We lease fire equipment to the brigades of refineries and tank farms, and their crews now carry hoses too close to burning tanks. We want a tracked robot with a water cannon that goes in for them, driven by radio.

1. We will take 60 a year. The first go straight to working brigades, whose own workshops look after them with hand tools. Fuses and drive electronics must be within reach without lifting off the superstructure.
2. It throws 40 L/s with 8 bar at the nozzle, as a solid jet or spread. The water line may see 12 bar.
3. A fire engine feeds it through two DN80 hoses with KDK80 snap couplings to GB 12514.
4. The operator aims it from afar: 80 degrees to either side, and from 10 degrees below level to 80 above.
5. At full jet, on level ground and at every aim, it needs a margin of 1.5 against tipping over.
6. It drags both filled hoses; allow 3,000 N. On level ground without them it drives at 1.5 m/s or more.
7. Before the hoses are filled it climbs a slope of 30 degrees, stairs, and a single step of 400 mm. It clears 100 mm under its belly.
8. Ready for transport, it is at most 1,050 mm wide, 2,300 mm long and 1,400 mm high, couplings included. It weighs no more than 600 kg.
9. It works four hours on a charge. Our depots charge 48 V packs.
10. It is sealed to IP67 and stands the heat beside a burning tank.
11. The operator must see the way ahead and behind, and the target through smoke and darkness, and be warned of flammable gas. One button on the machine stops every movement.

**Design reasoning**

**1. What the jet does to the robot**

At 8 bar water leaves at √(2 x 800,000 / 1,000) = 40 m/s, so 40 kg/s pushes back with 1,600 N. The tilt axis stands 974 mm above the ground, because the nozzle has to pass over the deck. This moment and the hoses' 3,000 N settle most of the layout.

I budget 465 kg. Adding up the pieces without ballast gives about 513 kg, an estimate. Ballast is to bring the weighed mass to 565 kg. I check tipping and drives with this figure, taken to act at the robot's middle.

**2. Flippers as props, to save ballast**

With the jet ahead and 10 degrees down, the robot tips about its rear road wheels, 450 mm behind the middle. At 465 kg the margin would be 2,053 / 1,755 N m = 1.17, and at 565 kg 1.42. Ballast alone would have to bring the mass to 596 kg for 1.5, which uses up the limit.

Steps call for swinging tracks anyway. Four flippers, 550 mm between axes, do both jobs. With the rear pair on the ground the tipping line moves to 1,155 mm, and the margin at 565 kg becomes 3.3.

Against a jet to the side they don't help. Square to the side and 10 degrees down, 465 kg would give 2,098 / 1,699 = 1.23, and even the full 1,050 mm of width only 1.39. So nine 12 mm steel plates lie low in the hull, between the travel motors. With pads and screws they weigh 52 kg and bring the mass to 565 kg: 565 x 9.81 x 0.46 / 1,699 = 1.5. The first robot's weight without them settles their number.

**3. Flippers inside the main tracks**

Flippers outside the tracks are simpler to reach. But at the full 1,050 mm they would leave the main tracks' outer edges about 445 mm from the middle. Inboard flippers give 460 mm in a width of 920.

Each axle therefore has two parts. A 70 mm tube swings the arm, and a 45 mm wheel shaft runs through it on needle bearings. The shaft carries the wheels of both belts. Both belts' cords lie at a radius of 93.5 mm, so both run 587.5 mm a turn and do not fight each other.

**4. Travel drives**

The axle line is full, so each motor lies low in the hull and drives the rear wheel shaft by a 12B chain, 19 to 27 teeth.

- Available: 9.55 N m x 12 x 27/19 x 0.92 = 150 N m a side at 176 rpm, or 1.72 m/s; peak 325 N m.
- 30 degree slope: 5,543 N x 0.5 / 2 x 0.0935 m = 130 N m, plus about 22 for rolling.
- Hoses: 3,000 N / 2 x 0.0935 m = 140 N m, plus the same 22. This is above the rating, and the slope just past it, so both are short-time loads.

**5. Flipper drives**

One 750 W motor turns each pair through a planetary stage, a worm reducer and a countershaft with a pinion at each end. A drive for each flipper would mean two more of them, about 36 kg. The price is that left and right cannot be set differently.

- Available: 1,650 N m a pair; the clutch slips at 900 x 42/18 = 2,100.
- Lifting one end: 1,554 N at the tips x 0.51 m = 793 N m.
- Standing up on all four, tips skidding: 2,772 N x (0.51 + 0.8 x 0.27) m = 2,010 N m at first and about 2,090 on the way up, for a short time.

If one flipper jams and takes all 2,100 N m, its tube sees 70 MPa in torsion at the 62 mm relief.

**6. Running gear**

Five sprung arms a side carry pairs of rubber-tyred wheels astride the belt's lugs. At the nominal height each spring is squeezed 7 mm: 7 x 120 N/mm x 80/110 = 611 N at each pair of wheels. Ten pairs thus offer 6,110 N for 5,543 N of weight, which leaves a reserve of 567 N for the pull of the belts. Without the ballast it would be 6,110 - 5,033 = 1,077 N, about twice as much, so the ride height must be measured. Both end axles are fixed in the hull, so return rollers on sprung arms tension the main belt.

**7. Water line**

Two check valves lead into 88.9 x 3 mm stainless pipe. At 12 bar its hoop stress is 1.2 x 82.9 / 6 = 17 MPa. Pipe and stock elbows are welded; cast bodies would need patterns for only 60 sets a year. The joints of valves, hose inlets and nozzle seal on thick washers, so these can be set to their angle and locked by rings.

**8. Pan, tilt and nozzle**

The jet's line meets both axes, so its reaction turns neither. A single-start worm of 4.8 degrees lead holds without a brake; a spur gear would need one. Ratings are 4 x 60 x 0.42 = 101 N m for pan and 6 x 60 x 0.42 = 151 for tilt. Moving the nozzle takes about 44 N m, an estimate.

The bronze wheels are throated, so that two or three teeth share the load. A baffle leaves a ring of 1,050 mm² for the water, and a sleeve with 30 mm of stroke shapes the jet.

**9. Hull, power and cables**

The hull is welded 5052 aluminium, with 10 mm sides and 4 mm skins. Steel of the same thickness would weigh nearly three times as much. The 48 V, 100 Ah battery stands low in it. Two flush lids in the deck lead to the travel driver, and to the front flipper motor.

One cable rises through the deck with a loop for pan; another hangs in a loop to the nozzle. The mast's cables run inside its column. The stop button cuts all seven drives; the brakes then close and the worms hold.

**10. Two interlocks**

- Below 6 degrees of elevation the nozzle would meet upright front flippers, so these lean forward 20 degrees first.
- The controller keeps the jet's moment under two thirds of what would tip the robot. It sets the rear flippers down, or holds the nozzle higher.

**Making**

- Hull, deck, wings, covers: 5052 sheet and plate, laser cut, folded, welded. Axle and countershaft seats are bored in line after welding.
- Track frames: S235 plate, laser cut and welded; pin holes reamed afterwards.
- Ballast: S235 plate, laser cut.
- Flipper tubes 42CrMo4, wheel shafts C45: turned, seats ground. Gears 16MnCr5: hobbed, case-hardened.
- Axle housings, wheels, nozzle: 6061, turned. Swivel housings, suspension arms, monitor box: 6061, milled.
- Worm wheels: bronze, turned; teeth milled on five axes.
- Tyres and nozzle bumper: moulded chloroprene. Actuator shroud: PA12, printed.
- Bought: motors, reducers, bearings, belts, chains, valves, battery, drivers, cameras, radios.

**Assembly**

1. Weld, bore and coat the hull; fit the axle housings.
2. Screw and pin each arm plate to its tube, then push the tube through its bearings and slide its gear on from inside.
3. Lower in the flipper drives, push in their bushes from outside, and build up the flippers.
4. Bolt on the finished track frames, slide on the belts from the side, then add the outer wheels.
5. Fit travel drives, ballast, battery, electronics tray, manifold and looms.
6. Close the deck, add the wings, bolt on the monitor.

**Check against the brief**

A new layout under the rear lid, explosion protection, a thermal camera that turns with the nozzle, a second gas sensor low on the hull, tracks set further out and thicker countershaft bushes are still missing from the model below. All six hold up its release, since the first robots go straight to working brigades.

- Volume: suits 60 a year; the only moulds are for rubber. Cost: not costed.
- 40 L/s at 8 bar: to be tested. Water runs at 12 m/s in the swivels' 65 mm bore, so the engine must make up that loss; it must be worked out, as 12 bar leaves only 4 for it.
- 12 bar: pipe met, 17 MPa against a proof stress of about 200; tee, swivels and joints to be pressure tested.
- Hose couplings: met, two bought KDK80 to GB 12514.
- Aim: the swivels meet it, with 90 degrees each way and -15 to 90, against 80 and -10 to 80. At full jet, low aims to the side depend on the test in the next line.
- Tipping margin 1.5: to be tested for low jets to the side. Square to the side and 10 degrees down the sum gives 565 x 9.81 x 0.46 / 1,699 = 1.5, with nothing to spare. The tyres end 17 mm inside the belts' outer edges, and if the robot tips over the tyres, the margin is only about 1.45: before release the tracks must move out about 20 mm a side, for which the width has room, and a sideways pull at the nozzle must show whether 565 kg is enough. The ballast takes the flipper clutches to their limit, so standing up on all four must be tried, and the travel drives just past their rating on the slope.
- Hose drag: 162 N m a side is over the rating of 150, so the heating must be worked out; a 17-tooth motor sprocket would give 167, and still 1.54 m/s. The ground must give a grip of 0.54 at 565 kg, to be tested.
- Speed: met, 1.72 m/s against 1.5.
- Slope: within the motors' peak, but with the ballast about 152 N m a side against a rating of 150; their heating and the grip to be tested.
- Stairs and 400 mm step: to be tested. A flipper raised 21 degrees lays its tip on the step.
- Belly: met, 115 mm under the drain plug against 100.
- Size: met, 920 x 2,020 x 1,258 mm with flippers upright and nozzle low, against 1,050 x 2,300 x 1,400. With the nozzle straight up it is 1,431 mm high.
- Mass: about 513 kg, and 565 with the ballast: under the limit of 600 but over my budget; to be weighed. Explosion protection is not in the 513 kg; up to 52 kg of it can take the place of ballast.
- Four hours: to be tested. 4,800 Wh / 950 W = 5 h, but the 950 W is my estimate of the average draw. Whether the depots' chargers suit its 58 V, 25 A socket must be asked.
- IP67 and heat: to be tested. Belts are flame-resistant, and two spray nozzles on the pedestal wet its front. The buyer must give the heat flux; temperatures inside must be worked out from it.
- Service: **missed**. The rear lid opens over the travel driver, but the flipper driver and main board lie mostly behind the opening's edge, and the main pipe crosses it. Tray and opening must be laid out anew, so that a hand reaches both units and every fuse past the pipe; the mast may have to move back. The battery comes out only with deck and manifold off. Bearings, bushes and arm pins need a press, so spare units must come with them fitted.
- Sight, gas warning and stop: fitted; sight through smoke to be tested. To the side it is **missed**: the thermal camera looks straight ahead from the mast and must move onto the monitor. The gas sensor hangs 1.1 m up, but most fuel vapours sink: it needs a second one low on the hull.

Other weak spots: a jammed flipper loads its countershaft bush to about its proof stress, so the bush needs a thicker wall before release. At its peak of 220 N m the tilt drive brings its wheel's teeth to about 134 MPa, against 150. The electrics are sealed but not explosion-protected; the gas sensor only warns. A spark could light gas near the crew, so all electrical units must be explosion-protected for the zones that the brigades enter; the added mass and cost have to be worked out.

design.py (build123d, millimetres) builds the pieces and their assembly, and ends with product, the parts list, where each made piece names the folder of its shop programs. Its other words: bodies: what moves as one, the first standing still; joins: how the copies of a body hold; joints: a tree, each at 0 in the pose drawn; stops: copies that meet at the end of a range; couples: gears, screws, belts and cables; followers: pushed along until they touch; springs: their two ends; cables: drawn only; order: each copy with the way it comes from, and how far; show: about six seconds of the product at work; yearly: how many are made in a year; spec: the ratings, loads, sizes and flows of such a product; drives: what moves each axis; tools: tool points with their payload; harnesses: wires and cables with their ends, holds and runs, cut to length. Part 1 of 6:

FILE: design.py
"""Tracked firefighting robot with four flippers and an electric water monitor. x right, y forward, z up."""
from collections import namedtuple
from math import acos, asin, atan2, cos, degrees, dist, pi, radians, sin, sqrt, tan

from build123d import *


# A turned shape along z. outside and bore run from start, step by step: (diameter, to) or (from diameter, to diameter, to).
# grooves lie outside and recesses inside: (root diameter, from, width). lead is the chamfer on every edge.
Round = namedtuple("Round", "start outside bore grooves lead recesses", defaults=((), (), 0.5, ()))
# A folded sheet: the corners of one face, with the metal to the left of them; thickness, inside radius and width.
Fold = namedtuple("Fold", "corners t radius width")
# The case of an electrical unit, with a mounting ear at each end of its length.
Case = namedtuple("Case", "length width height screws")
Key = namedtuple("Key", "width height length sunk")  # DIN 6885 A
Ring = namedtuple("Ring", "bore outside width")
LeadIn = namedtuple("LeadIn", "angle length")  # the mouth of a bore that an O-ring enters, ISO 3601-2
# A socket, stud or lead of a bought unit: its plug, its foot on the unit, and the way the wire leaves.
Port = namedtuple("Port", "plug at out", defaults=((0, 0, 1),))
# A connector of a board: its family, middle, turn, and the nets of its pins.
Header = namedtuple("Header", "family at turn nets")

BOTH = (-1, 1)
PITCH = {3: 0.5, 4: 0.7, 5: 0.8, 6: 1, 8: 1.25, 10: 1.5, 12: 1.75, 16: 2}
CLEAR = {3: 3.4, 4: 4.5, 5: 5.5, 6: 6.6, 8: 9, 10: 11, 12: 13, 16: 18}
FINE = 1.5  # pitch of glands, panel parts and axle nuts
G3, G3_PITCH = 87.88, 2.309  # ISO 228 pipe thread
RUN = 0.05  # running clearance, off the shaft
SLIP = 0.03  # clearance of hubs and pilots, off the shaft
BACKLASH = 0.05  # of gears, in modules
PRESS = 0.06  # interference
SEAT, HOUSED = 0.01, 0.025  # of a bearing on its k5 seat, and in its P7 housing


def grid(x, y, about=(0, 0)):
    return [(about[0] + i * x, about[1] + j * y) for i in BOTH for j in BOTH]


def polar(radius, turn, about=(0, 0)):
    return about[0] + radius * cos(radians(turn)), about[1] + radius * sin(radians(turn))


def circle_of(count, diameter, first=0, about=(0, 0)):
    return [polar(diameter / 2, first + 360 * k / count, about) for k in range(count)]


# ---- Hull
HULL_X, SIDE_T, SKIN_T, SKIN_R = 222, 10, 4, 6
ROOM_X = HULL_X - SIDE_T
SIDE_LEAD = LeadIn(15, 2.2)  # on both faces: axle housings come from inside, bushes from outside
AXLE_Y, AXLE_Z = 645, 270
FLOOR_Z, FLOOR_Y, PAD_T = 125, 490, 15  # top of the floor
PAD_Z = FLOOR_Z + PAD_T
DECK_Z, DECK_T, DECK_Y = 630, 8, 606
GASKET_T, GASKET_GAP, GASKET_W, GROOVE_W = 3, 2, 8, 10  # foam, squeezed by a third
DECK_SPACER, LID_SPACER = Ring(6.4, 10, GASKET_GAP), Ring(4.3, 7, GASKET_GAP)  # the screws clamp through these
RIM_T, RIM_Y, OPENING_Y = 12, 619, 584
RIM_Z = DECK_Z - DECK_T - GASKET_GAP - RIM_T
LEDGE_X, LEDGE_Y, NARROW_X = 245, 488, 230
WALL_Y, BROW_Z, BROW_SLOPE = 705, 556, 38
BROW_Y = WALL_Y - (RIM_Z - BROW_Z) / tan(radians(BROW_SLOPE))
NOSE_R, CHIN_SLOPES = 98, (20, 42, 66, 90)  # the chin's facets lie round the axle, well inside the tracks' treads
CHIN = [polar(NOSE_R / cos(radians(b - a) / 2), (a + b) / 2 - 90, (AXLE_Y, AXLE_Z)) for a, b in zip(CHIN_SLOPES, CHIN_SLOPES[1:])]
CHIN_Y, NOSE_Y = CHIN[0][0] - (CHIN[0][1] - FLOOR_Z + SKIN_T) / tan(radians(CHIN_SLOPES[0])), AXLE_Y + NOSE_R
NOSE_TOP = [(NOSE_Y, 360), (WALL_Y, 415)]
END_WALL = Fold([(FLOOR_Y, FLOOR_Z - SKIN_T), (CHIN_Y, FLOOR_Z - SKIN_T), *CHIN, *NOSE_TOP, (WALL_Y, BROW_Z), (BROW_Y, RIM_Z), (608, RIM_Z)],
                SKIN_T, SKIN_R, 2 * ROOM_X)
WING_STATIONS = (-465, -310, -155, 0, 155, 310, 465)
LEDGE_SCREWS = [(side * 234, y) for side in BOTH for y in WING_STATIONS]
DECK_SCREWS = [(x, end * 596) for end in BOTH for x in (-200, -70, 70, 200)]
SHELF_SCREWS = [(y, 330) for y in (-235, -75, 75, 200, 270)]  # three for the tray, two for the battery strap
PANEL_D, PANEL_HOLE, NECK = 22, 22.5, 22
DECK_SOCKET_AT = (-12, 62)
# Ballast between the travel motors: steel plates (width, length, thickness), screwed down on two pads
BALLAST, BALLAST_COUNT, BALLAST_Y, BALLAST_SCREW = (180, 336, 12), 9, -72, (70, 140)
# Flush lids in the deck, over the drivers and fuses and over the front flipper motor
SERVICE_AT, SERVICE_LID, SERVICE_MOUTH, SERVICE_SEAL, SERVICE_T = [(0, -72), (0, 435)], (410, 226, 30), (350, 166, 8), (364, 180, 15), 4
SERVICE_SCREWS, SUNK_D = grid(50, 104) + grid(150, 104) + [(-196, 0), (196, 0)], 9

# ---- Wings and rear panel
WING_T, WING_Y, WING_X = 2, 493, 390
SKIRT_Z = 482
WING_TOP = Fold([(WING_X, SKIRT_Z), (WING_X, 560), (325, 604), (254, DECK_Z + WING_T), (HULL_X, DECK_Z + WING_T)], WING_T, 2, 2 * WING_Y)
WING_FLOOR = Fold([(WING_X - WING_T, SKIRT_Z + 20), (WING_X - WING_T, SKIRT_Z), (HULL_X + WING_T, 436), (HULL_X + WING_T, 404)][::-1],
                  WING_T, 2, 2 * WING_Y)
WING_FOOT_SCREWS = [(y, 416) for y in WING_STATIONS[::2]]
HATCH_Y, HATCH_L, HATCH_W = -290, 396, 72
HATCH_SCREWS = grid(HATCH_W / 2 - 14, HATCH_L / 2 - 10)
HATCH_T, HATCH_NUT = 3, Round(-0.9, [(5.4, 0), (7.9, 2)], [(4, 2)], lead=0)
HATCH_SEAL_T, HATCH_GAP = 5, 4.2  # the hatch stands proud on its seal
HATCH_MOUTH = (HATCH_W - 20, HATCH_L - 44, 8)  # of the tool locker
PANEL_T, PANEL_L = 5, 116
PANEL_SEAL, PANEL_SEAL_Y = (356, 56, 15), 46
PANEL_SCREWS = grid(197, 18, (0, 42))
DISPLAY_AT, BUTTON_AT, REAR_CAMERA_AT = (-128, 46), (132, 42), (0, 52)
STOP_AT, LAMPS_AT, FRONT_CAMERA_AT, CHARGE_AT = (62, 505), [(-150, 490), (150, 490)], (0, 510), (0, 445)  # front
TOW_AT, BREATHER_AT, BREAKER_AT, DRAIN_AT = (0, 326), (-75, 522), (75, 455), (0, -330)
TOW_PLATE_T, TOW_SEAL, TOW_SHANK = 8, Ring(16.7, 24, 1.5), 35

# ---- Mast
MAST_Y, COLUMN_W, COLUMN_D, COLUMN_T = -272, 160, 100, 4
MAST_FOOT_T, MAST_SCREWS = 8, grid(60, 66)
HEAD_W, HEAD_D, HEAD_Z, HEAD_TOP, HOOD_T = 270, 205, 1137, 1252, 2
HEAD_HOOD = Fold([(HEAD_D / 2, HEAD_Z), (HEAD_D / 2, HEAD_TOP), (-HEAD_D / 2, HEAD_TOP), (-HEAD_D / 2, HEAD_Z)], HOOD_T, 2, HEAD_W - 2 * HOOD_T)
HEAD_IN = HEAD_D / 2 - HOOD_T
TRAY_HALF = HEAD_IN - 0.4  # room for two coats and the bends
HEAD_TRAY = Fold([(-TRAY_HALF, HEAD_Z + 28), (-TRAY_HALF, HEAD_Z), (TRAY_HALF, HEAD_Z), (TRAY_HALF, HEAD_Z + 28)], SKIN_T, SKIN_R, HEAD_HOOD.width - 1)
HOOD_SCREWS = [(side * 105, HEAD_Z + 19) for side in BOTH]
LENS_X, LENS_Z, LENS_D = 72, 1198, 44
GAS_AT, MAST_WAY = (105, -62), 60
ANTENNAS, ANTENNA_L = [(-146, -580), (146, -580)], 535

# ---- Axles: sizes along an axle count from the middle of the hull
TUBE_BEARING, TUBE_SEAL = Ring(70, 100, 20), Ring(80, 100, 10)  # 32914, back to back; DIN 3760
SHIM = Ring(70.1, 90, 1)  # DIN 988, chosen to set the bearings' play
NEEDLE, SHAFT_SEAL, THRUST = Ring(45, 52, 20), Ring(45, 52, 4), Ring(45.2, 66, 2)  # HK4520; G45x52x4
TUBE_BEARINGS_AT, NEEDLES_AT, SHAFT_SEAL_AT = (160, 194), (107.2, 221.6), 241.8
TUBE_SEAL_AT = TUBE_BEARINGS_AT[1] + TUBE_BEARING.width
HOUSING_D, HOUSING_SCREWS = 116, circle_of(6, 136)
AXLE_HOUSING = Round(TUBE_BEARINGS_AT[0], [(HOUSING_D, 198), (156, ROOM_X), (HOUSING_D - 2 * RUN, 224)],
                     [(TUBE_BEARING.outside - HOUSED, TUBE_BEARINGS_AT[0] + TUBE_BEARING.width), (92, TUBE_BEARINGS_AT[1]),
                      (TUBE_BEARING.outside - HOUSED, 224)], [(112, 215, 3.4)])
ARM_X, ARM_T, ARM_SCREWS, ARM_PINS, ARM_PIN_D = 236, 10, circle_of(6, 94, 30), circle_of(3, 94, 60), 8
TUBE_FROM, TUBE_TO = 107, ARM_X + ARM_T
GEAR_X, GEAR_W, GEAR_MODULE, GEAR_TEETH, PINION_TEETH = 116, 30, 4, 42, 18
SPLINE_MODULE, TUBE_SPLINES, COUNTER_SPLINES, RUN_OUT = 1.5, 44, 26, 14  # involute splines, and the relief that their hob runs out in
SPLINE_DEPTH = 0.7  # of a hub's teeth under the pitch circle, in modules
TUBE_SPLINE, COUNTER_SPLINE = (Ring(SPLINE_MODULE * (teeth - 2 * SPLINE_DEPTH), SPLINE_MODULE * (teeth + 2), GEAR_W)
                               for teeth in (TUBE_SPLINES, COUNTER_SPLINES))
TUBE_SEAT, GEAR_CLIP = TUBE_BEARINGS_AT[0] - 1, Ring(65, 80, 2.5)  # DIN 471
FLIPPER_TUBE = Round(TUBE_FROM, [(TUBE_SPLINE.outside, TUBE_SEAT), (TUBE_SPLINE.outside, 70, TUBE_BEARINGS_AT[0]), (70, TUBE_SEAL_AT), (80, 226),
                                 (110, ARM_X), (70 - SLIP, TUBE_TO)],
                     [(NEEDLE.outside - HOUSED, NEEDLES_AT[0] + NEEDLE.width), (48, NEEDLES_AT[1]), (NEEDLE.outside - HOUSED, TUBE_TO)],
                     [(GEAR_CLIP.bore, GEAR_X - SHIM.width - 2.65, 2.65), (62, TUBE_SEAT - RUN_OUT, RUN_OUT)])
FLIPPER_GEAR = Round(GEAR_X, [(GEAR_MODULE * (GEAR_TEETH + 2), GEAR_X + GEAR_W), (92, 158), (79, TUBE_BEARINGS_AT[0])],
                     [(TUBE_SPLINE.bore, GEAR_X + GEAR_W), (71, TUBE_BEARINGS_AT[0])])
GEAR_WINDOWS, GEAR_WINDOW_D = circle_of(10, 120, 18), 25
PINION_X, PINION_TO = GEAR_X - 2, GEAR_X + GEAR_W + 2
PINION = Round(PINION_X - RUN_OUT, [(58, PINION_X), (GEAR_MODULE * (PINION_TEETH + 2), PINION_TO)], [(COUNTER_SPLINE.bore, PINION_TO)])
COUNTER_DROP, COUNTER_GAP = 27, GEAR_MODULE * (GEAR_TEETH + PINION_TEETH) / 2
COUNTER_DIP = degrees(asin(COUNTER_DROP / COUNTER_GAP))
COUNTER_Y, COUNTER_Z = AXLE_Y - COUNTER_GAP * cos(radians(COUNTER_DIP)), AXLE_Z - COUNTER_DROP
REDUCER_BORE, REDUCER_HALF, REDUCER_KEY, REDUCER_CLIP = 45, 70, Key(14, 9, 125, 5.5), Ring(42.5, 54, 1.75)  # DIN 471
COUNTER_END, COUNTER_GROOVES = 208, [(31, 200, 3.4), (35, PINION.start, RUN_OUT), (REDUCER_CLIP.bore, REDUCER_HALF + 0.1, 1.85)]
COUNTERSHAFT = Round(-COUNTER_END, [(35 - RUN, 1 - PINION_TO), (COUNTER_SPLINE.outside, -PINION.start), (REDUCER_BORE - SLIP, PINION.start),
                                    (COUNTER_SPLINE.outside, PINION_TO - 1), (35 - RUN, COUNTER_END)],
                     (), COUNTER_GROOVES + [(root, -z - width, width) for root, z, width in COUNTER_GROOVES])
GREASE_WAY, GREASE_HOLE, GREASE_HOLE_AT = 36, 4, 178  # from a nipple in each end of the shaft to its bush
GREASE_NIPPLE = Round(-8, [(10, 0), (13, 4), (6, 12)])
CUP_D, CUP_SCREWS, PINION_SHIM = 46, circle_of(6, 60), Ring(35.1, 45, 0.5)  # DIN 988, picked to suit the hull's width
COUNTER_CUP = Round(PINION_TO + 1, [(CUP_D - 2, 210), (CUP_D - SLIP, HULL_X), (74, HULL_X + 6)], [(35, HULL_X + 6)], [(42, 215, 3.4)])
# Each reducer hangs on its countershaft, and the rubber bush of its torque arm is pinned between two lugs on the end wall.
WORM_OFFSET, REDUCER_TOP = 90, 340
LUG_T, LUG_FOOT, LUG_REACH, LUG_R, LUG_HOLE = 10, 52, 30, 17, 16.5
LUG_TURN = degrees(atan2(NOSE_TOP[1][1] - NOSE_TOP[0][1], WALL_Y - NOSE_Y))
TORQUE_EYE = polar(SKIN_T + LUG_REACH, LUG_TURN + 90, [sum(pair) / 2 for pair in zip(*NOSE_TOP)])
FLIPPER_MOTOR_Y = COUNTER_Y - WORM_OFFSET
TRACK_X, STAR_T = 385, 20
WHEEL_SEAT, WHEEL_TO, WHEEL_FLANGE_T, WEB = TUBE_TO + THRUST.width + 0.2, 285, 6, 28
SHAFT_COLLAR = Round(44, [(64, TUBE_FROM - THRUST.width)], [(40, TUBE_FROM - THRUST.width)])  # and the hub of the chain wheel
WHEEL_SHAFT = Round(SHAFT_COLLAR.start - 6, [(40 - SLIP, TUBE_FROM - THRUST.width), (45, WHEEL_SEAT), (40 - SLIP, TRACK_X + WEB - 1)], (),
                    [(37.5, SHAFT_COLLAR.start - 1.85, 1.85)])
CHAIN_KEY, WHEEL_KEY, STAR_KEY = Key(12, 8, 56, 5), Key(12, 8, 45, 5), Key(12, 8, 63, 5)
SHAFT_KEYS = [(CHAIN_KEY, 75), (WHEEL_KEY, 273), (STAR_KEY, TRACK_X - 7)]
CHAIN_X, CHAIN_LINKS, CHAIN_TEETH, MOTOR_TEETH = 79, 58, 27, 19
CHAIN_PITCH, CHAIN_W, CHAIN_ROLLER, CHAIN_INSIDE, CHAIN_OUTSIDE, CHAIN_H = 19.05, 11, 12.07, 11.7, 22.7, 16  # ISO 606 12B-1
SHAFT_SPACER = Round(WHEEL_TO + WHEEL_FLANGE_T, [(54, TRACK_X - WEB)], [(40, TRACK_X - WEB)])
MOTOR_X, MOTOR_Y, MOTOR_Z, MOTOR_SCREWS = 149, -320, 200, grid(45, 71)
MOTOR_SHAFT_D, MOTOR_KEY, MOTOR_HUB, MOTOR_HUB_D, MOTOR_FOOT_T = 32, Key(10, 8, 45, 5), (-10, 40), 60, 12
PUSHER_Y, PUSHER_Z = -98, 19  # a screw in a block on the pad pushes each motor against its chain's pull
WASHER = {8: Ring(8.4, 16, 1.6), 10: Ring(10.5, 20, 2)}

# ---- Flippers
CORD_R = 93.5  # the cords of flipper belts and main belts lie on this radius of their wheels, so that all run at one speed
FLIPPER_X, FLIPPER_W, FLIPPER_BAND, FLIPPER_TREAD, FLIPPER_BARS = 270, 70, 7, 6, 53
FLIPPER_L, DRIVE_R, TIP_R = 550, CORD_R - FLIPPER_BAND / 2, 50
GUIDE_X, GUIDE_T, BOSS_AT, PLATE_INSET = 295, 4, 205, 8
SLIDE_T, SLIDE_FROM, SLIDE_TO = 10, 60, 500  # the belt's runs slide on two acetal plates, and its lugs pass between them
LUG_X, LANE = (TUBE_TO + GUIDE_X) / 2, GUIDE_X - TUBE_TO - 2 * SLIDE_T
FLIPPER_LUGS, WHEEL_GROOVES, LUG_H, LUG_TIP, LUG_FLANK, LUG_PLAY = 40, 15, 12, 5.5, 20, 1.5
TIP_IN, TIP_OUT = LUG_H + 2, 6  # the tip slides in to let the lugs over its roller, and out to tension the belt
FLIPPER_WHEEL = Round(WHEEL_SEAT, [(64, 250), (2 * DRIVE_R, WHEEL_TO)], [(40, WHEEL_TO)])
WHEEL_RECESS = Ring(72, 112, 6)  # clears the arm's screws
WHEEL_WINDOWS, WINDOW_D = circle_of(8, 104, 22.5), 28
GUIDE_HOLE = 60
GUIDE_BUSH = Round(GUIDE_X - 3.5, [(68, GUIDE_X), (GUIDE_HOLE - 0.2, GUIDE_X + 9)], [(54.2, GUIDE_X + 9)])  # floats
ARM_POSTS = [(x, side * y) for x, y in ((105, 55), (325, 38), (460, 30)) for side in BOTH] + [(BOSS_AT, 0)]
ARM_POST = Round(TUBE_TO, [(12, TUBE_TO + SLIDE_T), (16, GUIDE_X - SLIDE_T), (12, GUIDE_X)])
DOG_AT, DOG_D = RIM_Z + RIM_T / 2 - AXLE_Z, 18  # a screw's head on the arm meets the hull's rim before the belt meets the wing
DOG_STOP = -degrees(asin((AXLE_Y - RIM_Y - DOG_D / 2) / DOG_AT))
BOSS_SCREWS = circle_of(8, 82)
ARM_BOSS = Round(TUBE_TO, [(96, GUIDE_X)], [(68, GUIDE_X)])
ROLLER_BEARING = Ring(20, 47, 20.6)  # 3204
HALF_BEARING = ROLLER_BEARING.width / 2
BORE_CLIP, BORE_GROOVE = Ring(41, 49.5, 1.75), 1.85  # DIN 472
TIP_ROLLER = Round(248, [(2 * TIP_R, 293)], [(41, LUG_X - HALF_BEARING), (47 - HOUSED, LUG_X + HALF_BEARING + 5), (54, 293)],
                   [(2 * (TIP_R - LUG_H - LUG_PLAY), LUG_X - LANE / 2, LANE)], recesses=[(BORE_CLIP.outside, LUG_X + HALF_BEARING, BORE_GROOVE)])
TIP_AXLE = Round(TUBE_TO, [(27, LUG_X - HALF_BEARING), (20, GUIDE_X - 0.2)])
TIP_SPACER = Round(LUG_X + HALF_BEARING, [(27, GUIDE_X)], [(20.2, GUIDE_X)])

# ---- Main tracks
TRACK_W, BAND, TREAD, TRACK_LUGS, TRACK_TOP = 150, 10, 10, 67, 400
SPROCKET_R, POCKETS, ROAD_R, RETURN_R = CORD_R - BAND / 2, 12, 70, 42.5
FRONT_TURN = 2 * 360 / WHEEL_GROOVES  # the front shafts stand turned, in mesh with both their belts
ROAD_Z, ROAD_Y = BAND + TREAD + ROAD_R, (-450, -240, -40, 240, 450)
SPROCKET_RIM = Round(STAR_T / 2, [(96, 14), (2 * SPROCKET_R, 62)], [(40, WEB), (2 * SPROCKET_R - 14, 62)])
RIM_WINDOWS, RIM_WINDOW_D = circle_of(9, 129), 26
RIM_SCREWS, RIM_TAPS = circle_of(3, 74, 30), circle_of(3, 74, -30)  # star and rims are screwed together, and share their key
END_CAP = Round(TRACK_X + WEB, [(56, TRACK_X + WEB + 8)], [(CLEAR[12], TRACK_X + WEB + 8)])
FRAME_GAP, FRAME_T, FRAME_Y, FRAME_Z, RAIL_Z, RAIL_T = 50, 6, 480, 195, 291, 12
FRAME_HALF = FRAME_GAP / 2 + FRAME_T
OUTRIGGER_Y, OUTRIGGER_Z, OUTRIGGER, FOOT_T, FOOT_SCREWS = 260, 250, (80, 60, 4), 10, grid(70, 40)
OUTRIGGER_L = TRACK_X - FRAME_HALF - HULL_X - FOOT_T
SWING_REACH, SWING_DROP, SWING_T = 110, 125, 30
PIVOT_Z = ROAD_Z + SWING_DROP
SWING_WAYS = [1 if y < 0 else -1 for y in ROAD_Y]  # the rear arms trail, the front ones lead
PIVOT_Y = [y + way * SWING_REACH for y, way in zip(ROAD_Y, SWING_WAYS)]
DROOP, BUMP, STOP_R, STOP_D = 3, 10, 35, 16
STOP_HOLE_D = STOP_D + round(STOP_R * radians(DROOP + BUMP))
STOP_HOLE = (-STOP_R * sin(radians((BUMP - DROOP) / 2)), STOP_R * cos(radians((BUMP - DROOP) / 2)))
SWING_WINDOW = (-72, -64)
SPRING_LEVER, SHELF_DROP, SEAT_T = 80, 18, 3
SPRING_D, SPRING_WIRE, SPRING_COILS, SPRING_FREE = 44, 7.5, 5.5, 95  # 120 N/mm: 610 N on a wheel as it stands, 1500 N at the bump stop
BUFFER = Round(11, [(24, 76)], lead=2)  # inside the spring; it bears over the second half of the bump
SPRING_L = RAIL_Z - PIVOT_Z + SHELF_DROP - 2 * SEAT_T
SPRING_Y = [y - way * SPRING_LEVER for y, way in zip(PIVOT_Y, SWING_WAYS)]
SPRING_SEAT = Round(-10, [(10 + PRESS / 2, 0), (SPRING_D, SEAT_T), (28.5, 24, BUFFER.start)])  # the spring keeps it home
SEAT_HOLE = Round(0, [(10, 13.5), (9.8, 14), (9.8, 0.2, 16.9)], lead=0)
END_PLAY = 1.5  # of pins and bushes in the welded and coated frames
SWING_BUSH = Round((END_PLAY - FRAME_GAP) / 2, [(22 + PRESS, (FRAME_GAP - END_PLAY) / 2)],
                   [(16 + SLIP, (FRAME_GAP - END_PLAY) / 2)])  # pressing closes the bore to 16
PIVOT_PIN = Round(-FRAME_HALF - 4, [(24, -FRAME_HALF), (16 - RUN, FRAME_HALF + END_PLAY + 5)], (), [(12, FRAME_HALF + END_PLAY, 1.35)])
E_CLIP, PIVOT_SHIM = Ring(12, 23, 1.3), Ring(16.1, 22, 1)  # DIN 988, picked to suit the frame
TYRE_T, TYRE_FROM, TYRE_TO, HUB_TO = 8, 18, 58, 32
ROAD_WHEEL = Round(HALF_BEARING, [(27, TYRE_FROM), (2 * (ROAD_R - TYRE_T), TYRE_TO)], [(20, HUB_TO), (112, TYRE_TO)])
ROAD_AXLE = Round(-HUB_TO - 6, [(30, -HUB_TO), (20 - SLIP, HUB_TO + 27)], (), [(17.6, HUB_TO - 4, 4)], 1)
RETURN_Y, RETURN_Z = 515, TRACK_TOP - TREAD - BAND - RETURN_R
RAMP_AT = (584, 145)  # a pair of rollers backs the climbing ramp
RETURN_ROLLER = Round(FRAME_HALF + 1.1, [(2 * RETURN_R, 62)], [(16.2, 62)], lead=1)
RETURN_PIN = Round(-67, [(16 - RUN, -FRAME_HALF - 1), (22 + PRESS, FRAME_HALF + 1), (16 - RUN, 67)], (), [(12, -63.55, 1.35), (12, 62.2, 1.35)])
# Tensioners: both axles are fixed, so the return rollers ride on sprung arms close to the sprockets, where they take up 1 % of the belt.
# A jack under each spring sets it, and stops the arm from sinking under the drive's pull; the spring follows the slack of the suspension
TENSION_Y, TENSION_Z, TENSION_T, TENSION_R, TAIL_R = 350, 329, 20, 16, 8
TENSION_SINK, TENSION_LIFT = 1, 20
TAIL_L = (TENSION_Z - RAIL_Z - RAIL_T - TAIL_R) / sin(radians(TENSION_LIFT))  # the arm's tail meets the rail before the belt meets the wing
JACK_Y, JACK_Z, JACK_L, JACK_NUT_H, JACK_THREAD = 497, 228, 100, 8.4, 20
TENSION_SPRING, TENSION_WIRE, TENSION_COILS, TENSION_FREE = Ring(30, 37, 60), 3.5, 10, 120
CUP_Z = TENSION_Z - TENSION_R - SEAT_T - TENSION_SPRING.width
JACK_CUP = Round(-4, [(40, 0), (26, TENSION_SPRING.width + SEAT_T - BUFFER.start - round((JACK_Y - TENSION_Y + 12) * radians(TENSION_SINK), 1))])
COVER_X, COVER_T = 453, 3
COVER_OUTLINE = [(700, 275, 50), (640, 322, 80), (480, 348, 400), (-220, 364, 600), (-590, 338, 60), (-636, 280, 60), (-570, 176, 12),
                 (215, 164, 200), (490, 106, 120), (600, 116, 120), (665, 185, 200)]
COVER_SLOT = [(578, 280), (522, 236), (-528, 236)]
COVER_POSTS = [(-455, 280), (-190, 280), (190, 280), (455, 280), (0, 208)]
COVER_POST = Round(TRACK_X + FRAME_HALF, [(20, COVER_X)], lead=0)

# ---- Water way
PIPE_D, PIPE_T, ELBOW_R, TEE_C = 88.9, 3, 76, 86  # DN80 pipe, ASME B16.9 short-radius fittings
INLET_X, INLET_Z, TEE_Y, INLET_DIP, WEDGE_L, VALVE_L, INLET_L = ELBOW_R + TEE_C, 485, -330, 25, 44, 130, 154
# A G3 socket seals on a thick washer over a whole turn of its thread: it is set to its angle, and a ring locks it there.
COLLAR, SCREWED, LOCK_T, VALVE_EYE_Y = 14, 24, 10, 72
PIPE_WASHER, G3_DEPTH = Ring(72, 85, 10), SCREWED + 8  # squeezed by a fifth
LOCK_RING, HOOK_HOLES, HOOK_D, HOOK_DEPTH = Round(-LOCK_T, [(100, 0)], [(G3, 0)]), 4, 5, 3
STANDOUT, VALVE_AT = LOCK_T + 10, 2 * LOCK_T + 2  # of a socket from its nipple's weld, and of a valve from the wall
NIPPLE = Round(0, [(92, 5), (G3, STANDOUT + SCREWED)], [(70, STANDOUT + SCREWED)], [(84.4, 5, 4)], 1.5)
BULKHEAD_TO = COLLAR + SKIN_T + VALVE_AT + SCREWED
BULKHEAD_SEATS, BULKHEAD_HOLE, BULKHEAD_LEAD = [(side * INLET_X, INLET_Z) for side in BOTH], 88.5, LeadIn(20, 1.7)
BULKHEAD_GROOVE = COLLAR + 1  # its O-ring seals behind the wall's lead-in
BULKHEAD_NIPPLE = Round(0, [(98, COLLAR), (G3, BULKHEAD_TO)], [(70, BULKHEAD_TO)], [(84.4, BULKHEAD_GROOVE, 3.6)], 1.5)
INLET_BODY = Round(0, [(104, 39), (104, 126, 54), (126, INLET_L - 15), (126, 104, INLET_L)], [(G3, G3_DEPTH), (72, INLET_L - G3_DEPTH), (G3, INLET_L)],
                   (), 1.5, [(88.5, G3_DEPTH - 5, 5), (88.5, INLET_L - G3_DEPTH, 5)])
HOSE_COUPLING = Round(-SCREWED, [(G3, 0), (98, 50), (78, 125)], [(68, 125)], [(73, z, 6) for z in (66, 82, 98, 114)], 1)  # GB 12514 KDK80
RELEASE_RING = Round(14, [(118, 34), (132, 48)], [(98, 48)], lead=3)
PAN_Y, FLANGE_D, FLANGE_T, FLANGE_BOLTS = 210, 200, 20, circle_of(8, 160, 22.5)  # DN80 PN16
JOINT_RING, JOINT_SQUEEZE, RISER_HOLE, RISER_SEAL = Ring(95, 120.5, 4), 0.9, 121, Ring(185, 199, GASKET_T)
JOINT_FACE = JOINT_SQUEEZE - JOINT_RING.width
RISER_FLANGE = Round(-DECK_T - FLANGE_T, [(FLANGE_D, -DECK_T - GASKET_GAP), (RISER_SEAL.bore - 1, -DECK_T), (RISER_HOLE - 1, JOINT_FACE)],
                     [(PIPE_D + 0.3, -18), (81, JOINT_FACE)])
PEDESTAL_FLANGE = Round(0, [(FLANGE_D, FLANGE_T)], [(79, 14), (PIPE_D + 0.3, FLANGE_T)], lead=1)
INLET_PIPE_L = TEE_Y - ELBOW_R + WALL_Y - SKIN_T - COLLAR
MAIN_PIPE_L = PAN_Y - ELBOW_R - TEE_Y - TEE_C
RISER_L = DECK_Z + RISER_FLANGE.bore[0][1] - INLET_Z - ELBOW_R
GAUGE_AT, GAUGE_HOLE = 150, 18  # a pressure transmitter on the main pipe
GAUGE_BOSS = Round(-PIPE_T, [(GAUGE_HOLE - 0.2, 0), (26, 12)])

# ---- Monitor: sizes along a swivel count from its worm
PAN, ELEVATION, PAN_Z, LEAN = 15, 34, 770, 60
WATER_D, WATER_T, SPIGOT_FROM, CAP_TO = 76, 4, -40, 52
PEDESTAL_T, PEDESTAL_L, SPRINKLER_Z = 5, PAN_Z + SPIGOT_FROM - DECK_Z - PEDESTAL_FLANGE.bore[0][1], 45
SPRINKLER, SPRINKLER_TURNS = Round(-7, [(10, 0), (16, 8), (12, 8, 18)]), (45, 135)
LEG_Z, LEG_L = PAN_Z + CAP_TO + ELBOW_R, CAP_TO - SPIGOT_FROM
TILT_Y, TILT_Z = 2 * ELBOW_R * sin(radians(LEAN)), LEG_Z + 2 * ELBOW_R * cos(radians(LEAN))
SWIVEL_BEARING, WORM_BEARING = Ring(80, 110, 16), Ring(12, 32, 10)  # 6916, 6201
SWIVEL_SEAT, WORM_SEAL = 10 + SWIVEL_BEARING.width, Ring(10, 22, 6)
WORM_MODULE, WORM_TEETH, WORM_D, WORM_HALF, WORM_FACE, WORM_FLANK = 2, 60, 24, 22, 19, 20
LEAD_ANGLE = degrees(asin(WORM_MODULE / WORM_D))
WORM_LEAD = pi * WORM_MODULE / cos(radians(LEAD_ANGLE))
WORM_WHEEL_D = WORM_TEETH * WORM_LEAD / pi
WORM_Y = (WORM_WHEEL_D + WORM_D) / 2
WORM_ROOT, WORM_TIP_W, WORM_NECK = WORM_D - 2.5 * WORM_MODULE, 1.35, 17
SWIVEL_KEY = Key(8, 7, 18, 4)
SPIGOT = Round(SPIGOT_FROM, [(85, -SWIVEL_SEAT), (80, 31), (78 - 2 * RUN, 40)], [(65, 40)], [(76.5, SWIVEL_SEAT, 2.65), (73, 34, 4)])
# The wheel is throated: its flanks envelop the worm's thread, so that two or three teeth bear, each along a line.
# It is lapped in with its worm, in their housing
WORM_RIM_D, THROAT_R, TIP_CLEARANCE = 126, WORM_D / 2 - WORM_MODULE, WORM_MODULE / 4
WORM_WHEEL = Round(-10, [(86, 87, -WORM_FACE / 2), (WORM_RIM_D, WORM_FACE / 2), (87, 86, 10)], [(80 + 2 * RUN, 10)], lead=0.3)
SWIVEL_R, SWIVEL_FROM, SWIVEL_TO, CHAMBER_D, BLOCK_X, BLOCK_Y = 78, -SWIVEL_SEAT - 4, 32, 127, 78, 115
SHOULDER_D = SWIVEL_BEARING.outside - 8
# A screw's head under each housing runs between the two lugs of a collar on the spigot: in the wide gap for pan, in the narrow one for tilt
LOWEST, HIGHEST, PAN_SWING, OVERRUN = -15, 90, 90, 2
PEG_R, PEG_TURN, PEG_D, PEG_THREAD, STOP_COLLAR, STOP_LUG_R = 65, 90, 13, 14, Ring(85.2, 102, 6), 72
WEEP_D, WEEP_R, WEEP_Z, WEEP_RISE = 4, 45, 36.5, 7.5  # lets out what passes the seal, ahead of the bearing
CAP_SCREWS, CAP_T, GREASE_Y = circle_of(3, 142, 45) + circle_of(3, 142, 75), 9, 40  # the screws stand clear of the bends
# The cap goes over a bearing that is already on its spigot, so its seat is a sliding fit, G7, and nothing is pressed through the balls.
SWIVEL_CAP = Round(10, [(119, 22), (CHAMBER_D - 2 * RUN, SWIVEL_TO), (2 * SWIVEL_R, SWIVEL_TO + CAP_T), (92, 45), (WATER_D, CAP_TO)],
                   [(SWIVEL_BEARING.outside + SLIP, SWIVEL_SEAT), (SHOULDER_D, 31.5), (78, 41), (66, CAP_TO)])
WORM_END, WORM_FLATS, FLAT_L, GEARHEAD_PILOT = 102, 8, 18, 2
WORM_WAY, WORM_SEAT_L = 29, WORM_BEARING.width + GEARHEAD_PILOT
WORM_SEAT, WORM_WASHER = BLOCK_X - WORM_SEAT_L, Ring(22, 31.9, GEARHEAD_PILOT)
MESH_WINDOW, MESH_WINDOW_Y = (62, 32, 20), 52  # opens the wheel's chamber into the worm's way, and leaves blunt edges
WORM_CREST = WORM_D + 2 * WORM_MODULE
WORM_FULL = WORM_HALF - (WORM_CREST - WORM_NECK) / 2  # beyond it the thread is chamfered to the neck, so that it ends blunt
WORM = Round(-WORM_END, [(10 - SLIP, 1 - BLOCK_X), (12 + SEAT, -WORM_SEAT), (WORM_NECK, -WORM_HALF), (WORM_NECK, WORM_CREST, -WORM_FULL),
                         (WORM_CREST, WORM_FULL), (WORM_CREST, WORM_NECK, WORM_HALF), (WORM_NECK, WORM_SEAT), (12 + SEAT, BLOCK_X - 1),
                         (10 - SLIP, WORM_END)])
WORM_SCREWS, WORM_FLANGE, WORM_FLANGE_T = grid(17, 36), (48, 85), WORM_SEAL.width
KNOB, KNOB_SCREW_AT = Round(BLOCK_X + 8, [(24, 102), (58, 118)], [(10, 118)], lead=1), 94
GEARHEAD_TO, MONITOR_MOTOR_TO = 150, 290
BOX_W, BOX_H, BOX_D, BOX_WALL, BOX_FLOOR, BOX_CORNER = 160, 116, 62, 6, 10, 24
BOX_X, BOX_Z, BRACKET_T, LID_T = -35, 954, 10, 3
BOX_SCREWS, BRACKET_SCREWS = grid(72, 50), grid(20, 21)
STALK_X, STALK_HOLE, BEACON_X, PORT_Z = -20, 16.5, 30, 40
STALK_LEAD, STALK_GROOVE = LeadIn(20, 1.2), -4  # the stalk's O-ring seals behind the box's lead-in
BOX_GLANDS = [(0, 24), (0, -24), (180, -24), (270, -40)]  # (side of the box in degrees, place along it): tilt, pan, nozzle, supply
STALK = Round(-14, [(16, 0), (30, 45), (30, 16, 70), (16, 160)], [(8, 160)], [(13.6, STALK_GROOVE, 3), (13.6, 146, 3)], 1)
BEACON = Round(-10, [(16, 0), (46, 18), (54, 40), (48, 66)], lead=2)
MONITOR_BOARD, MONITOR_BOARD_SCREWS, SPACER_L = (120, 84), grid(54, 36), 6

# ---- Nozzle: sizes along the jet count from the tilt axis
BARREL_TO, SPIDER_T, SLEEVE_STROKE, ROD_Y, BARREL_FLAT = 250, 12, 30, 105, 47
SPIDER_AT, BARREL_SEAL_AT = BARREL_TO - 24 - SPIDER_T, BARREL_TO - 6
BARREL = Round(ELBOW_R + STANDOUT, [(108, 215), (108, 98, BARREL_TO)],
               [(G3, ELBOW_R + STANDOUT + G3_DEPTH), (66, SPIDER_AT), (80, BARREL_SEAL_AT), (82, BARREL_TO)], (), 1.5,
               [(88.5, ELBOW_R + STANDOUT + G3_DEPTH - 5, 5), (80.5, SPIDER_AT, 4)])
BARREL_SCREWS = grid(30, 19, (170, 0))
NOZZLE_BODY = Round(SPIDER_AT + SPIDER_T, [(80, BARREL_SEAL_AT + 2), (82 - 2 * RUN, BARREL_TO + 0.5), (92, 295), (80 - 2 * RUN, 410)], [(62, 410)],
                    [(77, BARREL_SEAL_AT, 4), (75, 388, 4)], 1)  # screws home on the spider
STEM = Round(SPIDER_AT - 16, [(12, NOZZLE_BODY.start), (18, 410), (12, 440)], (), [(9.4, NOZZLE_BODY.start - 4, 4), (9.4, 410, 4)], 1)
BAFFLE = Round(410, [(30, 66, 416), (66, 422)], [(12.2, 422)])  # leaves a ring of 1050 mm2, for 40 L/s at 8 bar
YOKE_AT, YOKE_T, YOKE_SCREWS = 367, 8, circle_of(3, 112, 30)
SLEEVE = Round(325, [(98, YOKE_AT + YOKE_T), (124, 452)], [(80, 433), (80, 108, 452)], [(93, 336, 6), (93, 352, 6)], 1)
BUMPER_D, BUMPER_FROM, BUMPER_TO = 134, 378, 457
ACTUATOR_FROM, ACTUATOR_TO, ACTUATOR_Y, SHROUD_SCREWS = 60, 212, 154, [(80, 0), (112, 0)]
ROD_FROM = 180

# ---- Electrics
BATTERY, BATTERY_Y, BATTERY_BOSS, MAT_T = (390, 272, 258), 247, 2, 5
BATTERY_TOP = FLOOR_Z + MAT_T + BATTERY[2]
CHOCK, CHOCK_X, CHOCK_GAP = (100, 40, 8), 130, 1  # six chocks on the floor hold the pack's foot
SHELF_SHIM = (28, 28, 1)  # picked to fill the gap to the welded side
SHELF_X = ROOM_X - SHELF_SHIM[2]
STRAP_Y, STRAP_Z, STRAP_SCREWS = (SHELF_SCREWS[3][0] + SHELF_SCREWS[4][0]) / 2, BATTERY_TOP + BATTERY_BOSS + SKIN_T, grid(45, 38)
STRAP = Fold([(SHELF_X, 314), (SHELF_X, STRAP_Z), (-SHELF_X, STRAP_Z), (-SHELF_X, 314)], SKIN_T, SKIN_R, 110)
TRAY_Y, TRAY_Z = -82, 306
TRAY = Fold([(-SHELF_X, 346), (-SHELF_X, TRAY_Z - SKIN_T), (SHELF_X, TRAY_Z - SKIN_T), (SHELF_X, 346)], SKIN_T, SKIN_R, 356)
TRAVEL_DRIVER, FLIPPER_DRIVER, CONVERTER = Case(180, 120, 45, 4), Case(140, 100, 40, 4), Case(64, 100, 38, 2)
BREAKER, BREAKER_NECK, CONTACTOR = Case(90, 60, 45, 0), 16, Case(90, 60, 55, 2)
CONTROL_RADIO, VIDEO_RADIO, HEAD_CAMERA = Case(70, 90, 26, 2), Case(130, 90, 30, 2), Case(64, 90, 84, 2)
TRAVEL_DRIVER_AT, FLIPPER_DRIVER_AT, CONVERTER_AT = (0, -25), (-105, -185), (152, -64)
CONTACTOR_AT = (125, STRAP_Y)
CONTROL_RADIO_AT, VIDEO_RADIO_AT, HEAD_CAMERA_Y = (-138, -420), (125, -420), 36
MAIN_BOARD, MAIN_BOARD_AT, BOARD_T, STANDOFF_L = (170, 110), (100, -180), 1.6, 12
MAIN_BOARD_SCREWS = grid(80, 50) + [(0, -50), (0, 50)]
EAR_T, CLINCH_HOLE, STANDOFF_D = 4, 8.7, 4.2
CLINCH_NUT = Round(-0.9, [(CLINCH_HOLE, 0), (11, 4)], [(6, 4)], lead=0)


# ---- Sockets
SOCKET_H, MOUNT_H = 10, 6
SOCKETS = {"M8": 8, "M12": 12, "M17": 17, "M23": 23, "SMA": 6.4, "lead": 14, "ring": 18, "XT60": (19, 11), "XT90": (24, 13), "MR60": (22, 11),
           "JST": (18, 10), "Micro-Fit": (16, 10), "Mega-Fit": (16, 16)}
TO_RIGHT, TO_LEFT, TO_FRONT, TO_REAR, DOWNWARD = (1, 0, 0), (-1, 0, 0), (0, 1, 0), (0, -1, 0), (0, 0, -1)


def on_top(height, **ports):
    return {name: Port(plug, (x, y, height), *out) for name, (plug, x, y, *out) in ports.items()}


BATTERY_PORTS = on_top(BATTERY[2], plus=("ring M8", -60, 93, TO_FRONT), minus=("ring M8", -25, -105, TO_REAR), aux=("XT60", 178, -100),
                       charge=("XT60", 110, 105), interlock=("JST XH 2", -150, 105))
BREAKER_PORTS = on_top(BREAKER.height / 2, line=("ring M8", 25, -40, TO_REAR), load=("ring M8", -25, -40, TO_REAR))
BREAKER_PORTS |= {"interlock": Port("JST XH 2", (-32, -BREAKER.width, -12), TO_REAR)}
GAUGE_PORTS = {"socket": Port("M8 3", (11, 0, 36), TO_RIGHT)}
CONTACTOR_PORTS = on_top(CONTACTOR.height, line=("ring M8", -25, 0, TO_LEFT), load=("ring M8", 5, -12, TO_REAR), coil=("JST XH 2", 30, 18))
CONVERTER_PORTS = on_top(CONVERTER.height, inlet=("XT60", 0, 26), outlet=("Mega-Fit 2x2", 0, -22))
TRAVEL_PORTS = on_top(TRAVEL_DRIVER.height, plus=("ring M8", 25, 42, TO_FRONT), minus=("ring M8", -25, 42, TO_FRONT), outlet=("XT90", -28, -38),
                      can=("JST XH 3", 28, -38), left=("Micro-Fit 2x4", -65, -38), right=("Micro-Fit 2x4", 65, -38),
                      **{name + phase: ("ring M6", side * 75, 24 * k - 6, (side, 0, 0))
                         for name, side in (("left", -1), ("right", 1)) for k, phase in enumerate("UVW")})
FLIPPER_PORTS = on_top(FLIPPER_DRIVER.height, inlet=("XT90", 50, 28), can=("JST XH 3", 50, -28),
                       **{f"{name} {use}": (plug, x, 28 * end) for name, end in (("rear", -1), ("front", 1))
                          for use, plug, x in (("power", "MR60", 12), ("feedback", "Micro-Fit 2x4", -20), ("angle", "JST XH 4", -50))})
TRAVEL_MOTOR_PORTS = on_top(67, U=("lead", 0, 335), V=("lead", 0, 353), W=("lead", 0, 371), feedback=("M12 8", 0, 393))
FLIPPER_MOTOR_PORTS = {"power": Port("M23 4", (-16, WORM_OFFSET + 40, 320), TO_FRONT), "feedback": Port("M12 8", (20, WORM_OFFSET + 40, 320), TO_FRONT)}
REDUCER_PORTS = on_top(125, angle=("M8 4", 0, 12))
MONITOR_MOTOR_PORTS = {"socket": Port("M12 power 6", (0, 36, GEARHEAD_TO + 45), TO_FRONT)}
ACTUATOR_PORTS = {"socket": Port("M8 3", (0, ACTUATOR_Y - 24, ACTUATOR_FROM + 2), (0, sqrt(0.5), -sqrt(0.5)))}
CAMERA_PORTS = {"socket": Port("M8 3", (0, -HEAD_CAMERA.width / 2, 16), TO_REAR)}
CONTROL_PORTS = {"link": Port("M8 4", (-14, -45, 13), TO_REAR), "gas": Port("M8 4", (14, -45, 13), TO_REAR), "aerial": Port("SMA", (-8, 45, 13), TO_FRONT)}
VIDEO_PORTS = {"day": Port("M8 3", (-45, -45, 15), TO_REAR), "thermal": Port("M8 3", (-20, -45, 15), TO_REAR),
               "link": Port("M12 8", (35, -45, 15), TO_REAR), "aerial": Port("SMA", (21, 45, 15), TO_FRONT)}
NECK_PORTS = {plug: {"socket": Port(plug, (0, 0, -NECK), DOWNWARD)} for plug in ("M8 4", "SMA", "lead")}
DECK_PORTS = {"outside": Port("M17 6", (0, 0, 5)), "inside": Port("lead", (0, 0, -NECK), DOWNWARD)}
MONITOR_NETS = "+24V_MONITOR GND CAN_H CAN_L AIM_VIDEO GND"

MAIN_HEADERS = {
    "J1": Header("Mega-Fit", (56, 40), 0, "+24V GND ON_A ON_B"),
    "J2": Header("VH", (24, 38), 0, MONITOR_NETS),
    "J3": Header("XH", (-62, 42), 0, "CAN_H CAN_L GND"),
    "J4": Header("XH", (-74, -32), 90, "CAN_H CAN_L GND"),
    "J5": Header("XH", (74, -20), 90, "+24V_AUX LAMPS +24V_AUX LAMPS COIL_PLUS COIL_MINUS +12V GND FRONT_VIDEO"),
    "J6": Header("XH", (52, -44), 0, "+12V GND CAN_H CAN_L +24V_AUX COIL_PLUS +12V GND REAR_VIDEO ON_A ON_B"),
    "J7": Header("XH", (-16, -42), 0, "+12V GND RADIO_TX RADIO_RX"),
    "J8": Header("XH", (19, -42), 0, "+24V_AUX GND FRONT_VIDEO GND REAR_VIDEO GND AIM_VIDEO GND"),
    "J9": Header("Micro-Fit", (-46, 30), 0, "+12V GND PRESSURE -")}  # a series of its own, so that no bus lead fits its 12 V
MONITOR_HEADERS = {
    "J1": Header("VH", (-40, -10), 0, MONITOR_NETS),
    "J2": Header("Micro-Fit", (34, -20), 90, "PAN_A PAN_B +3V3 GND PAN_CLOCK PAN_DATA"),
    "J3": Header("Micro-Fit", (34, 20), 90, "TILT_A TILT_B +3V3 GND TILT_CLOCK TILT_DATA"),
    "J4": Header("VH", (-40, 20), 90, "NOZZLE_A NOZZLE_B"),
    "J5": Header("XH", (-22, 14), 0, "+12V GND AIM_VIDEO"),
    "J6": Header("XH", (-2, 24), 0, "+24V_MONITOR BEACON")}

# ======== Sketches and features that many pieces share

def polygon(corners, radius=0):
    """A face through (x, y) or (x, y, radius) corners."""
    with BuildSketch() as sketch:
        with BuildLine():
            Polyline(*[c[:2] for c in corners], close=True)
        make_face()
        for corner in corners:
            if r := corner[2] if len(corner) > 2 else radius:
                fillet(sketch.vertices().sort_by_distance(corner[:2])[0], r)
    return sketch.sketch


def contour(start, steps, lead, outward=1):
    """(radius, z) along the outside (outward 1) or the bore (-1) of a turned shape, with its chamfers."""
    spans, z = [], start
    for step in steps:
        spans.append((step[0] / 2, z, step[-2] / 2, step[-1]))
        z = step[-1]
    points = []
    for k, (r0, z0, r1, z1) in enumerate(spans):
        before = min(lead, outward * (r0 - spans[k - 1][2]) / 2) if k else lead
        after = min(lead, outward * (r1 - spans[k + 1][0]) / 2) if k + 1 < len(spans) else lead
        points += [(r0 - outward * before, z0), (r0, z0 + before)] if before > 0.2 and r0 == r1 else [(r0, z0)]
        points += [(r1, z1 - after), (r1 - outward * after, z1)] if after > 0.2 and r0 == r1 else [(r1, z1)]
    return list(dict.fromkeys(points))


def end_of(shape):
    return shape.outside[-1][-1]


def half_section(shape):
    inner = contour(shape.start, shape.bore, shape.lead, -1) or [(0, shape.start), (0, end_of(shape))]
    with BuildSketch() as sketch:
        add(polygon(contour(shape.start, shape.outside, shape.lead) + inner[::-1]))
        for root, z, width in shape.grooves:
            with Locations((root / 2, z)):
                Rectangle(root, width, align=Align.MIN, mode=Mode.SUBTRACT)
        for root, z, width in shape.recesses:
            with Locations((0, z)):
                Rectangle(root / 2, width, align=Align.MIN, mode=Mode.SUBTRACT)
    return Plane.XZ * sketch.sketch


def fold_section(fold):
    points = [Vector(*c) for c in fold.corners]
    lefts = [(b - a).normalized().rotate(Axis.Z, 90) for a, b in zip(points, points[1:])]
    near, far = [], []
    for point, a, b in zip(points, lefts[:1] + lefts, lefts + lefts[-1:]):
        turn = a.cross(b).Z
        radii = (fold.radius + fold.t, fold.radius)[::1 if turn > 0 else -1] if abs(turn) > 1e-6 else (0, 0)
        across = point + (a + b) * (fold.t / (1 + a.dot(b)))
        near.append((point.X, point.Y, radii[0]))
        far.append((across.X, across.Y, radii[1]))
    return polygon(near + far[::-1])


def wrap(wheels, grow=0):
    """The face inside a band drawn round wheels (x, y, radius), which are listed anticlockwise."""
    pairs = list(zip(wheels, wheels[1:] + wheels[:1]))
    leaves = [atan2(b[1] - a[1], b[0] - a[0]) - acos((a[2] - b[2]) / dist(a[:2], b[:2])) for a, b in pairs]

    def on(wheel, angle):
        return wheel[0] + (wheel[2] + grow) * cos(angle), wheel[1] + (wheel[2] + grow) * sin(angle)

    with BuildSketch() as sketch:
        with BuildLine():
            for (a, b), meet, leave in zip(pairs, leaves, leaves[1:] + leaves[:1]):
                Line(on(a, meet), on(b, meet))
                ThreePointArc(on(b, meet), on(b, meet + (leave - meet) % (2 * pi) / 2), on(b, leave))
        make_face()
    return sketch.sketch


def along(wheels, count, first, shift=0, cord=0):
    """Places round such a band from the point first, with y pointing inward; they are even on a line that lies cord outside it."""
    face = wrap(wheels, cord).face()
    wire, places = face.outer_wire(), []
    start = wire.param_at_point(first)
    for k in range(count):
        u = (start + (k + shift) / count) % 1
        point, way = wire.position_at(u), wire.tangent_at(u)
        way *= 1 if way.cross(face.center() - point).Z > 0 else -1
        places.append(Location(point, degrees(atan2(way.Y, way.X))) * Pos(0, cord))
    return places


def lug_outline(grow=0, foot=2):
    """A flipper belt's lug, standing along y on the belt's inner face."""
    apex = LUG_H - LUG_TIP + (LUG_TIP + grow) / sin(radians(LUG_FLANK))
    half = (apex + foot) * tan(radians(LUG_FLANK))
    return polygon([(-half, -foot), (half, -foot), (0, apex, LUG_TIP + grow)])


def gear_outline(module, teeth, depth=1.25, height=1, backlash=BACKLASH):
    """Involute teeth of 20 degrees, the first on +x; depth, height and backlash are in modules."""
    pitch_r, pressure = module * teeth / 2, radians(20)
    base, root, tip = pitch_r * cos(pressure), pitch_r - depth * module, pitch_r + height * module
    low, foot = max(base, root), 0.3 * (base > root)  # below the base circle the hob leaves a fillet

    def flank(r, k, side, flare=0):
        roll = acos(min(base / r, 1))
        half = pi / 2 / teeth - backlash * module / 2 / pitch_r + tan(pressure) - pressure - tan(roll) + roll + flare * module / r
        return r * cos(2 * pi * k / teeth + side * half), r * sin(2 * pi * k / teeth + side * half)

    with BuildSketch() as sketch:
        with BuildLine():
            for k in range(teeth):
                for side in BOTH:
                    ThreePointArc(*[flank(r, k, side) for r in (low, 0.6 * low + 0.4 * tip, tip)])
                    if low > root:
                        ThreePointArc(flank(root, k, side, foot), flank(root + 0.3 * module, k, side, foot / 5), flank(low, k, side))
                RadiusArc(flank(tip, k, 1), flank(tip, k, -1), tip)
                RadiusArc(flank(root, k + 1, -1, foot), flank(root, k, 1, foot), root)
        make_face()
    return sketch.sketch


def spline_hole(teeth):
    return gear_outline(SPLINE_MODULE, teeth, depth=SPLINE_DEPTH, height=1.15, backlash=-BACKLASH)


def splines(teeth, start, end):
    """Cuts the gaps of a shaft's splines."""
    with BuildSketch(Plane.XY.offset(start), mode=Mode.PRIVATE) as gaps:
        Circle(SPLINE_MODULE * (teeth / 2 + 2))
        add(gear_outline(SPLINE_MODULE, teeth), mode=Mode.SUBTRACT)
    extrude(gaps.sketch, end - start, dir=(0, 0, 1), mode=Mode.SUBTRACT)


def holes(points, d, plane=Plane.XY, reach=500):
    """Holes that run both ways from a plane."""
    with Locations(plane), Locations(*points):
        Cylinder(d / 2, 2 * reach, mode=Mode.SUBTRACT)


def boss(d, start, end, points=((0, 0),), plane=Plane.XY, mode=Mode.ADD):
    with Locations(plane.offset((start + end) / 2)), Locations(*points):
        Cylinder(d / 2, abs(end - start), mode=mode)


def bore(d, start, end, points=((0, 0),), plane=Plane.XY):
    boss(d, start, end, points, plane, Mode.SUBTRACT)


def pointed(d, depth, plane):
    """A blind hole under a plane, which ends in the drill's point."""
    bore(d, -depth, 1, plane=plane)
    with Locations(-plane.offset(-depth)):
        Cone(d / 2, 0.1, 0.3 * (d - 0.2), align=(Align.CENTER, Align.CENTER, Align.MIN), mode=Mode.SUBTRACT)


def flare_of(lead):
    return lead.length * tan(radians(lead.angle))


def lead_in(points, d, lead, plane):
    """Widens the mouths of bores under a plane."""
    with Locations(plane), Locations(*points):
        Cone(d / 2, d / 2 + flare_of(lead), lead.length, align=(Align.CENTER, Align.CENTER, Align.MAX), mode=Mode.SUBTRACT)


def tap_drill(size):
    return round(size - PITCH[size] + 0.01, 1)


def tapped(points, size, depth, plane):
    """Blind tapped holes under a plane, drilled three pitches deeper."""
    bore(size, -depth, 0, points, plane)
    bore(tap_drill(size), -depth - 3 * PITCH[size], 0, points, plane)
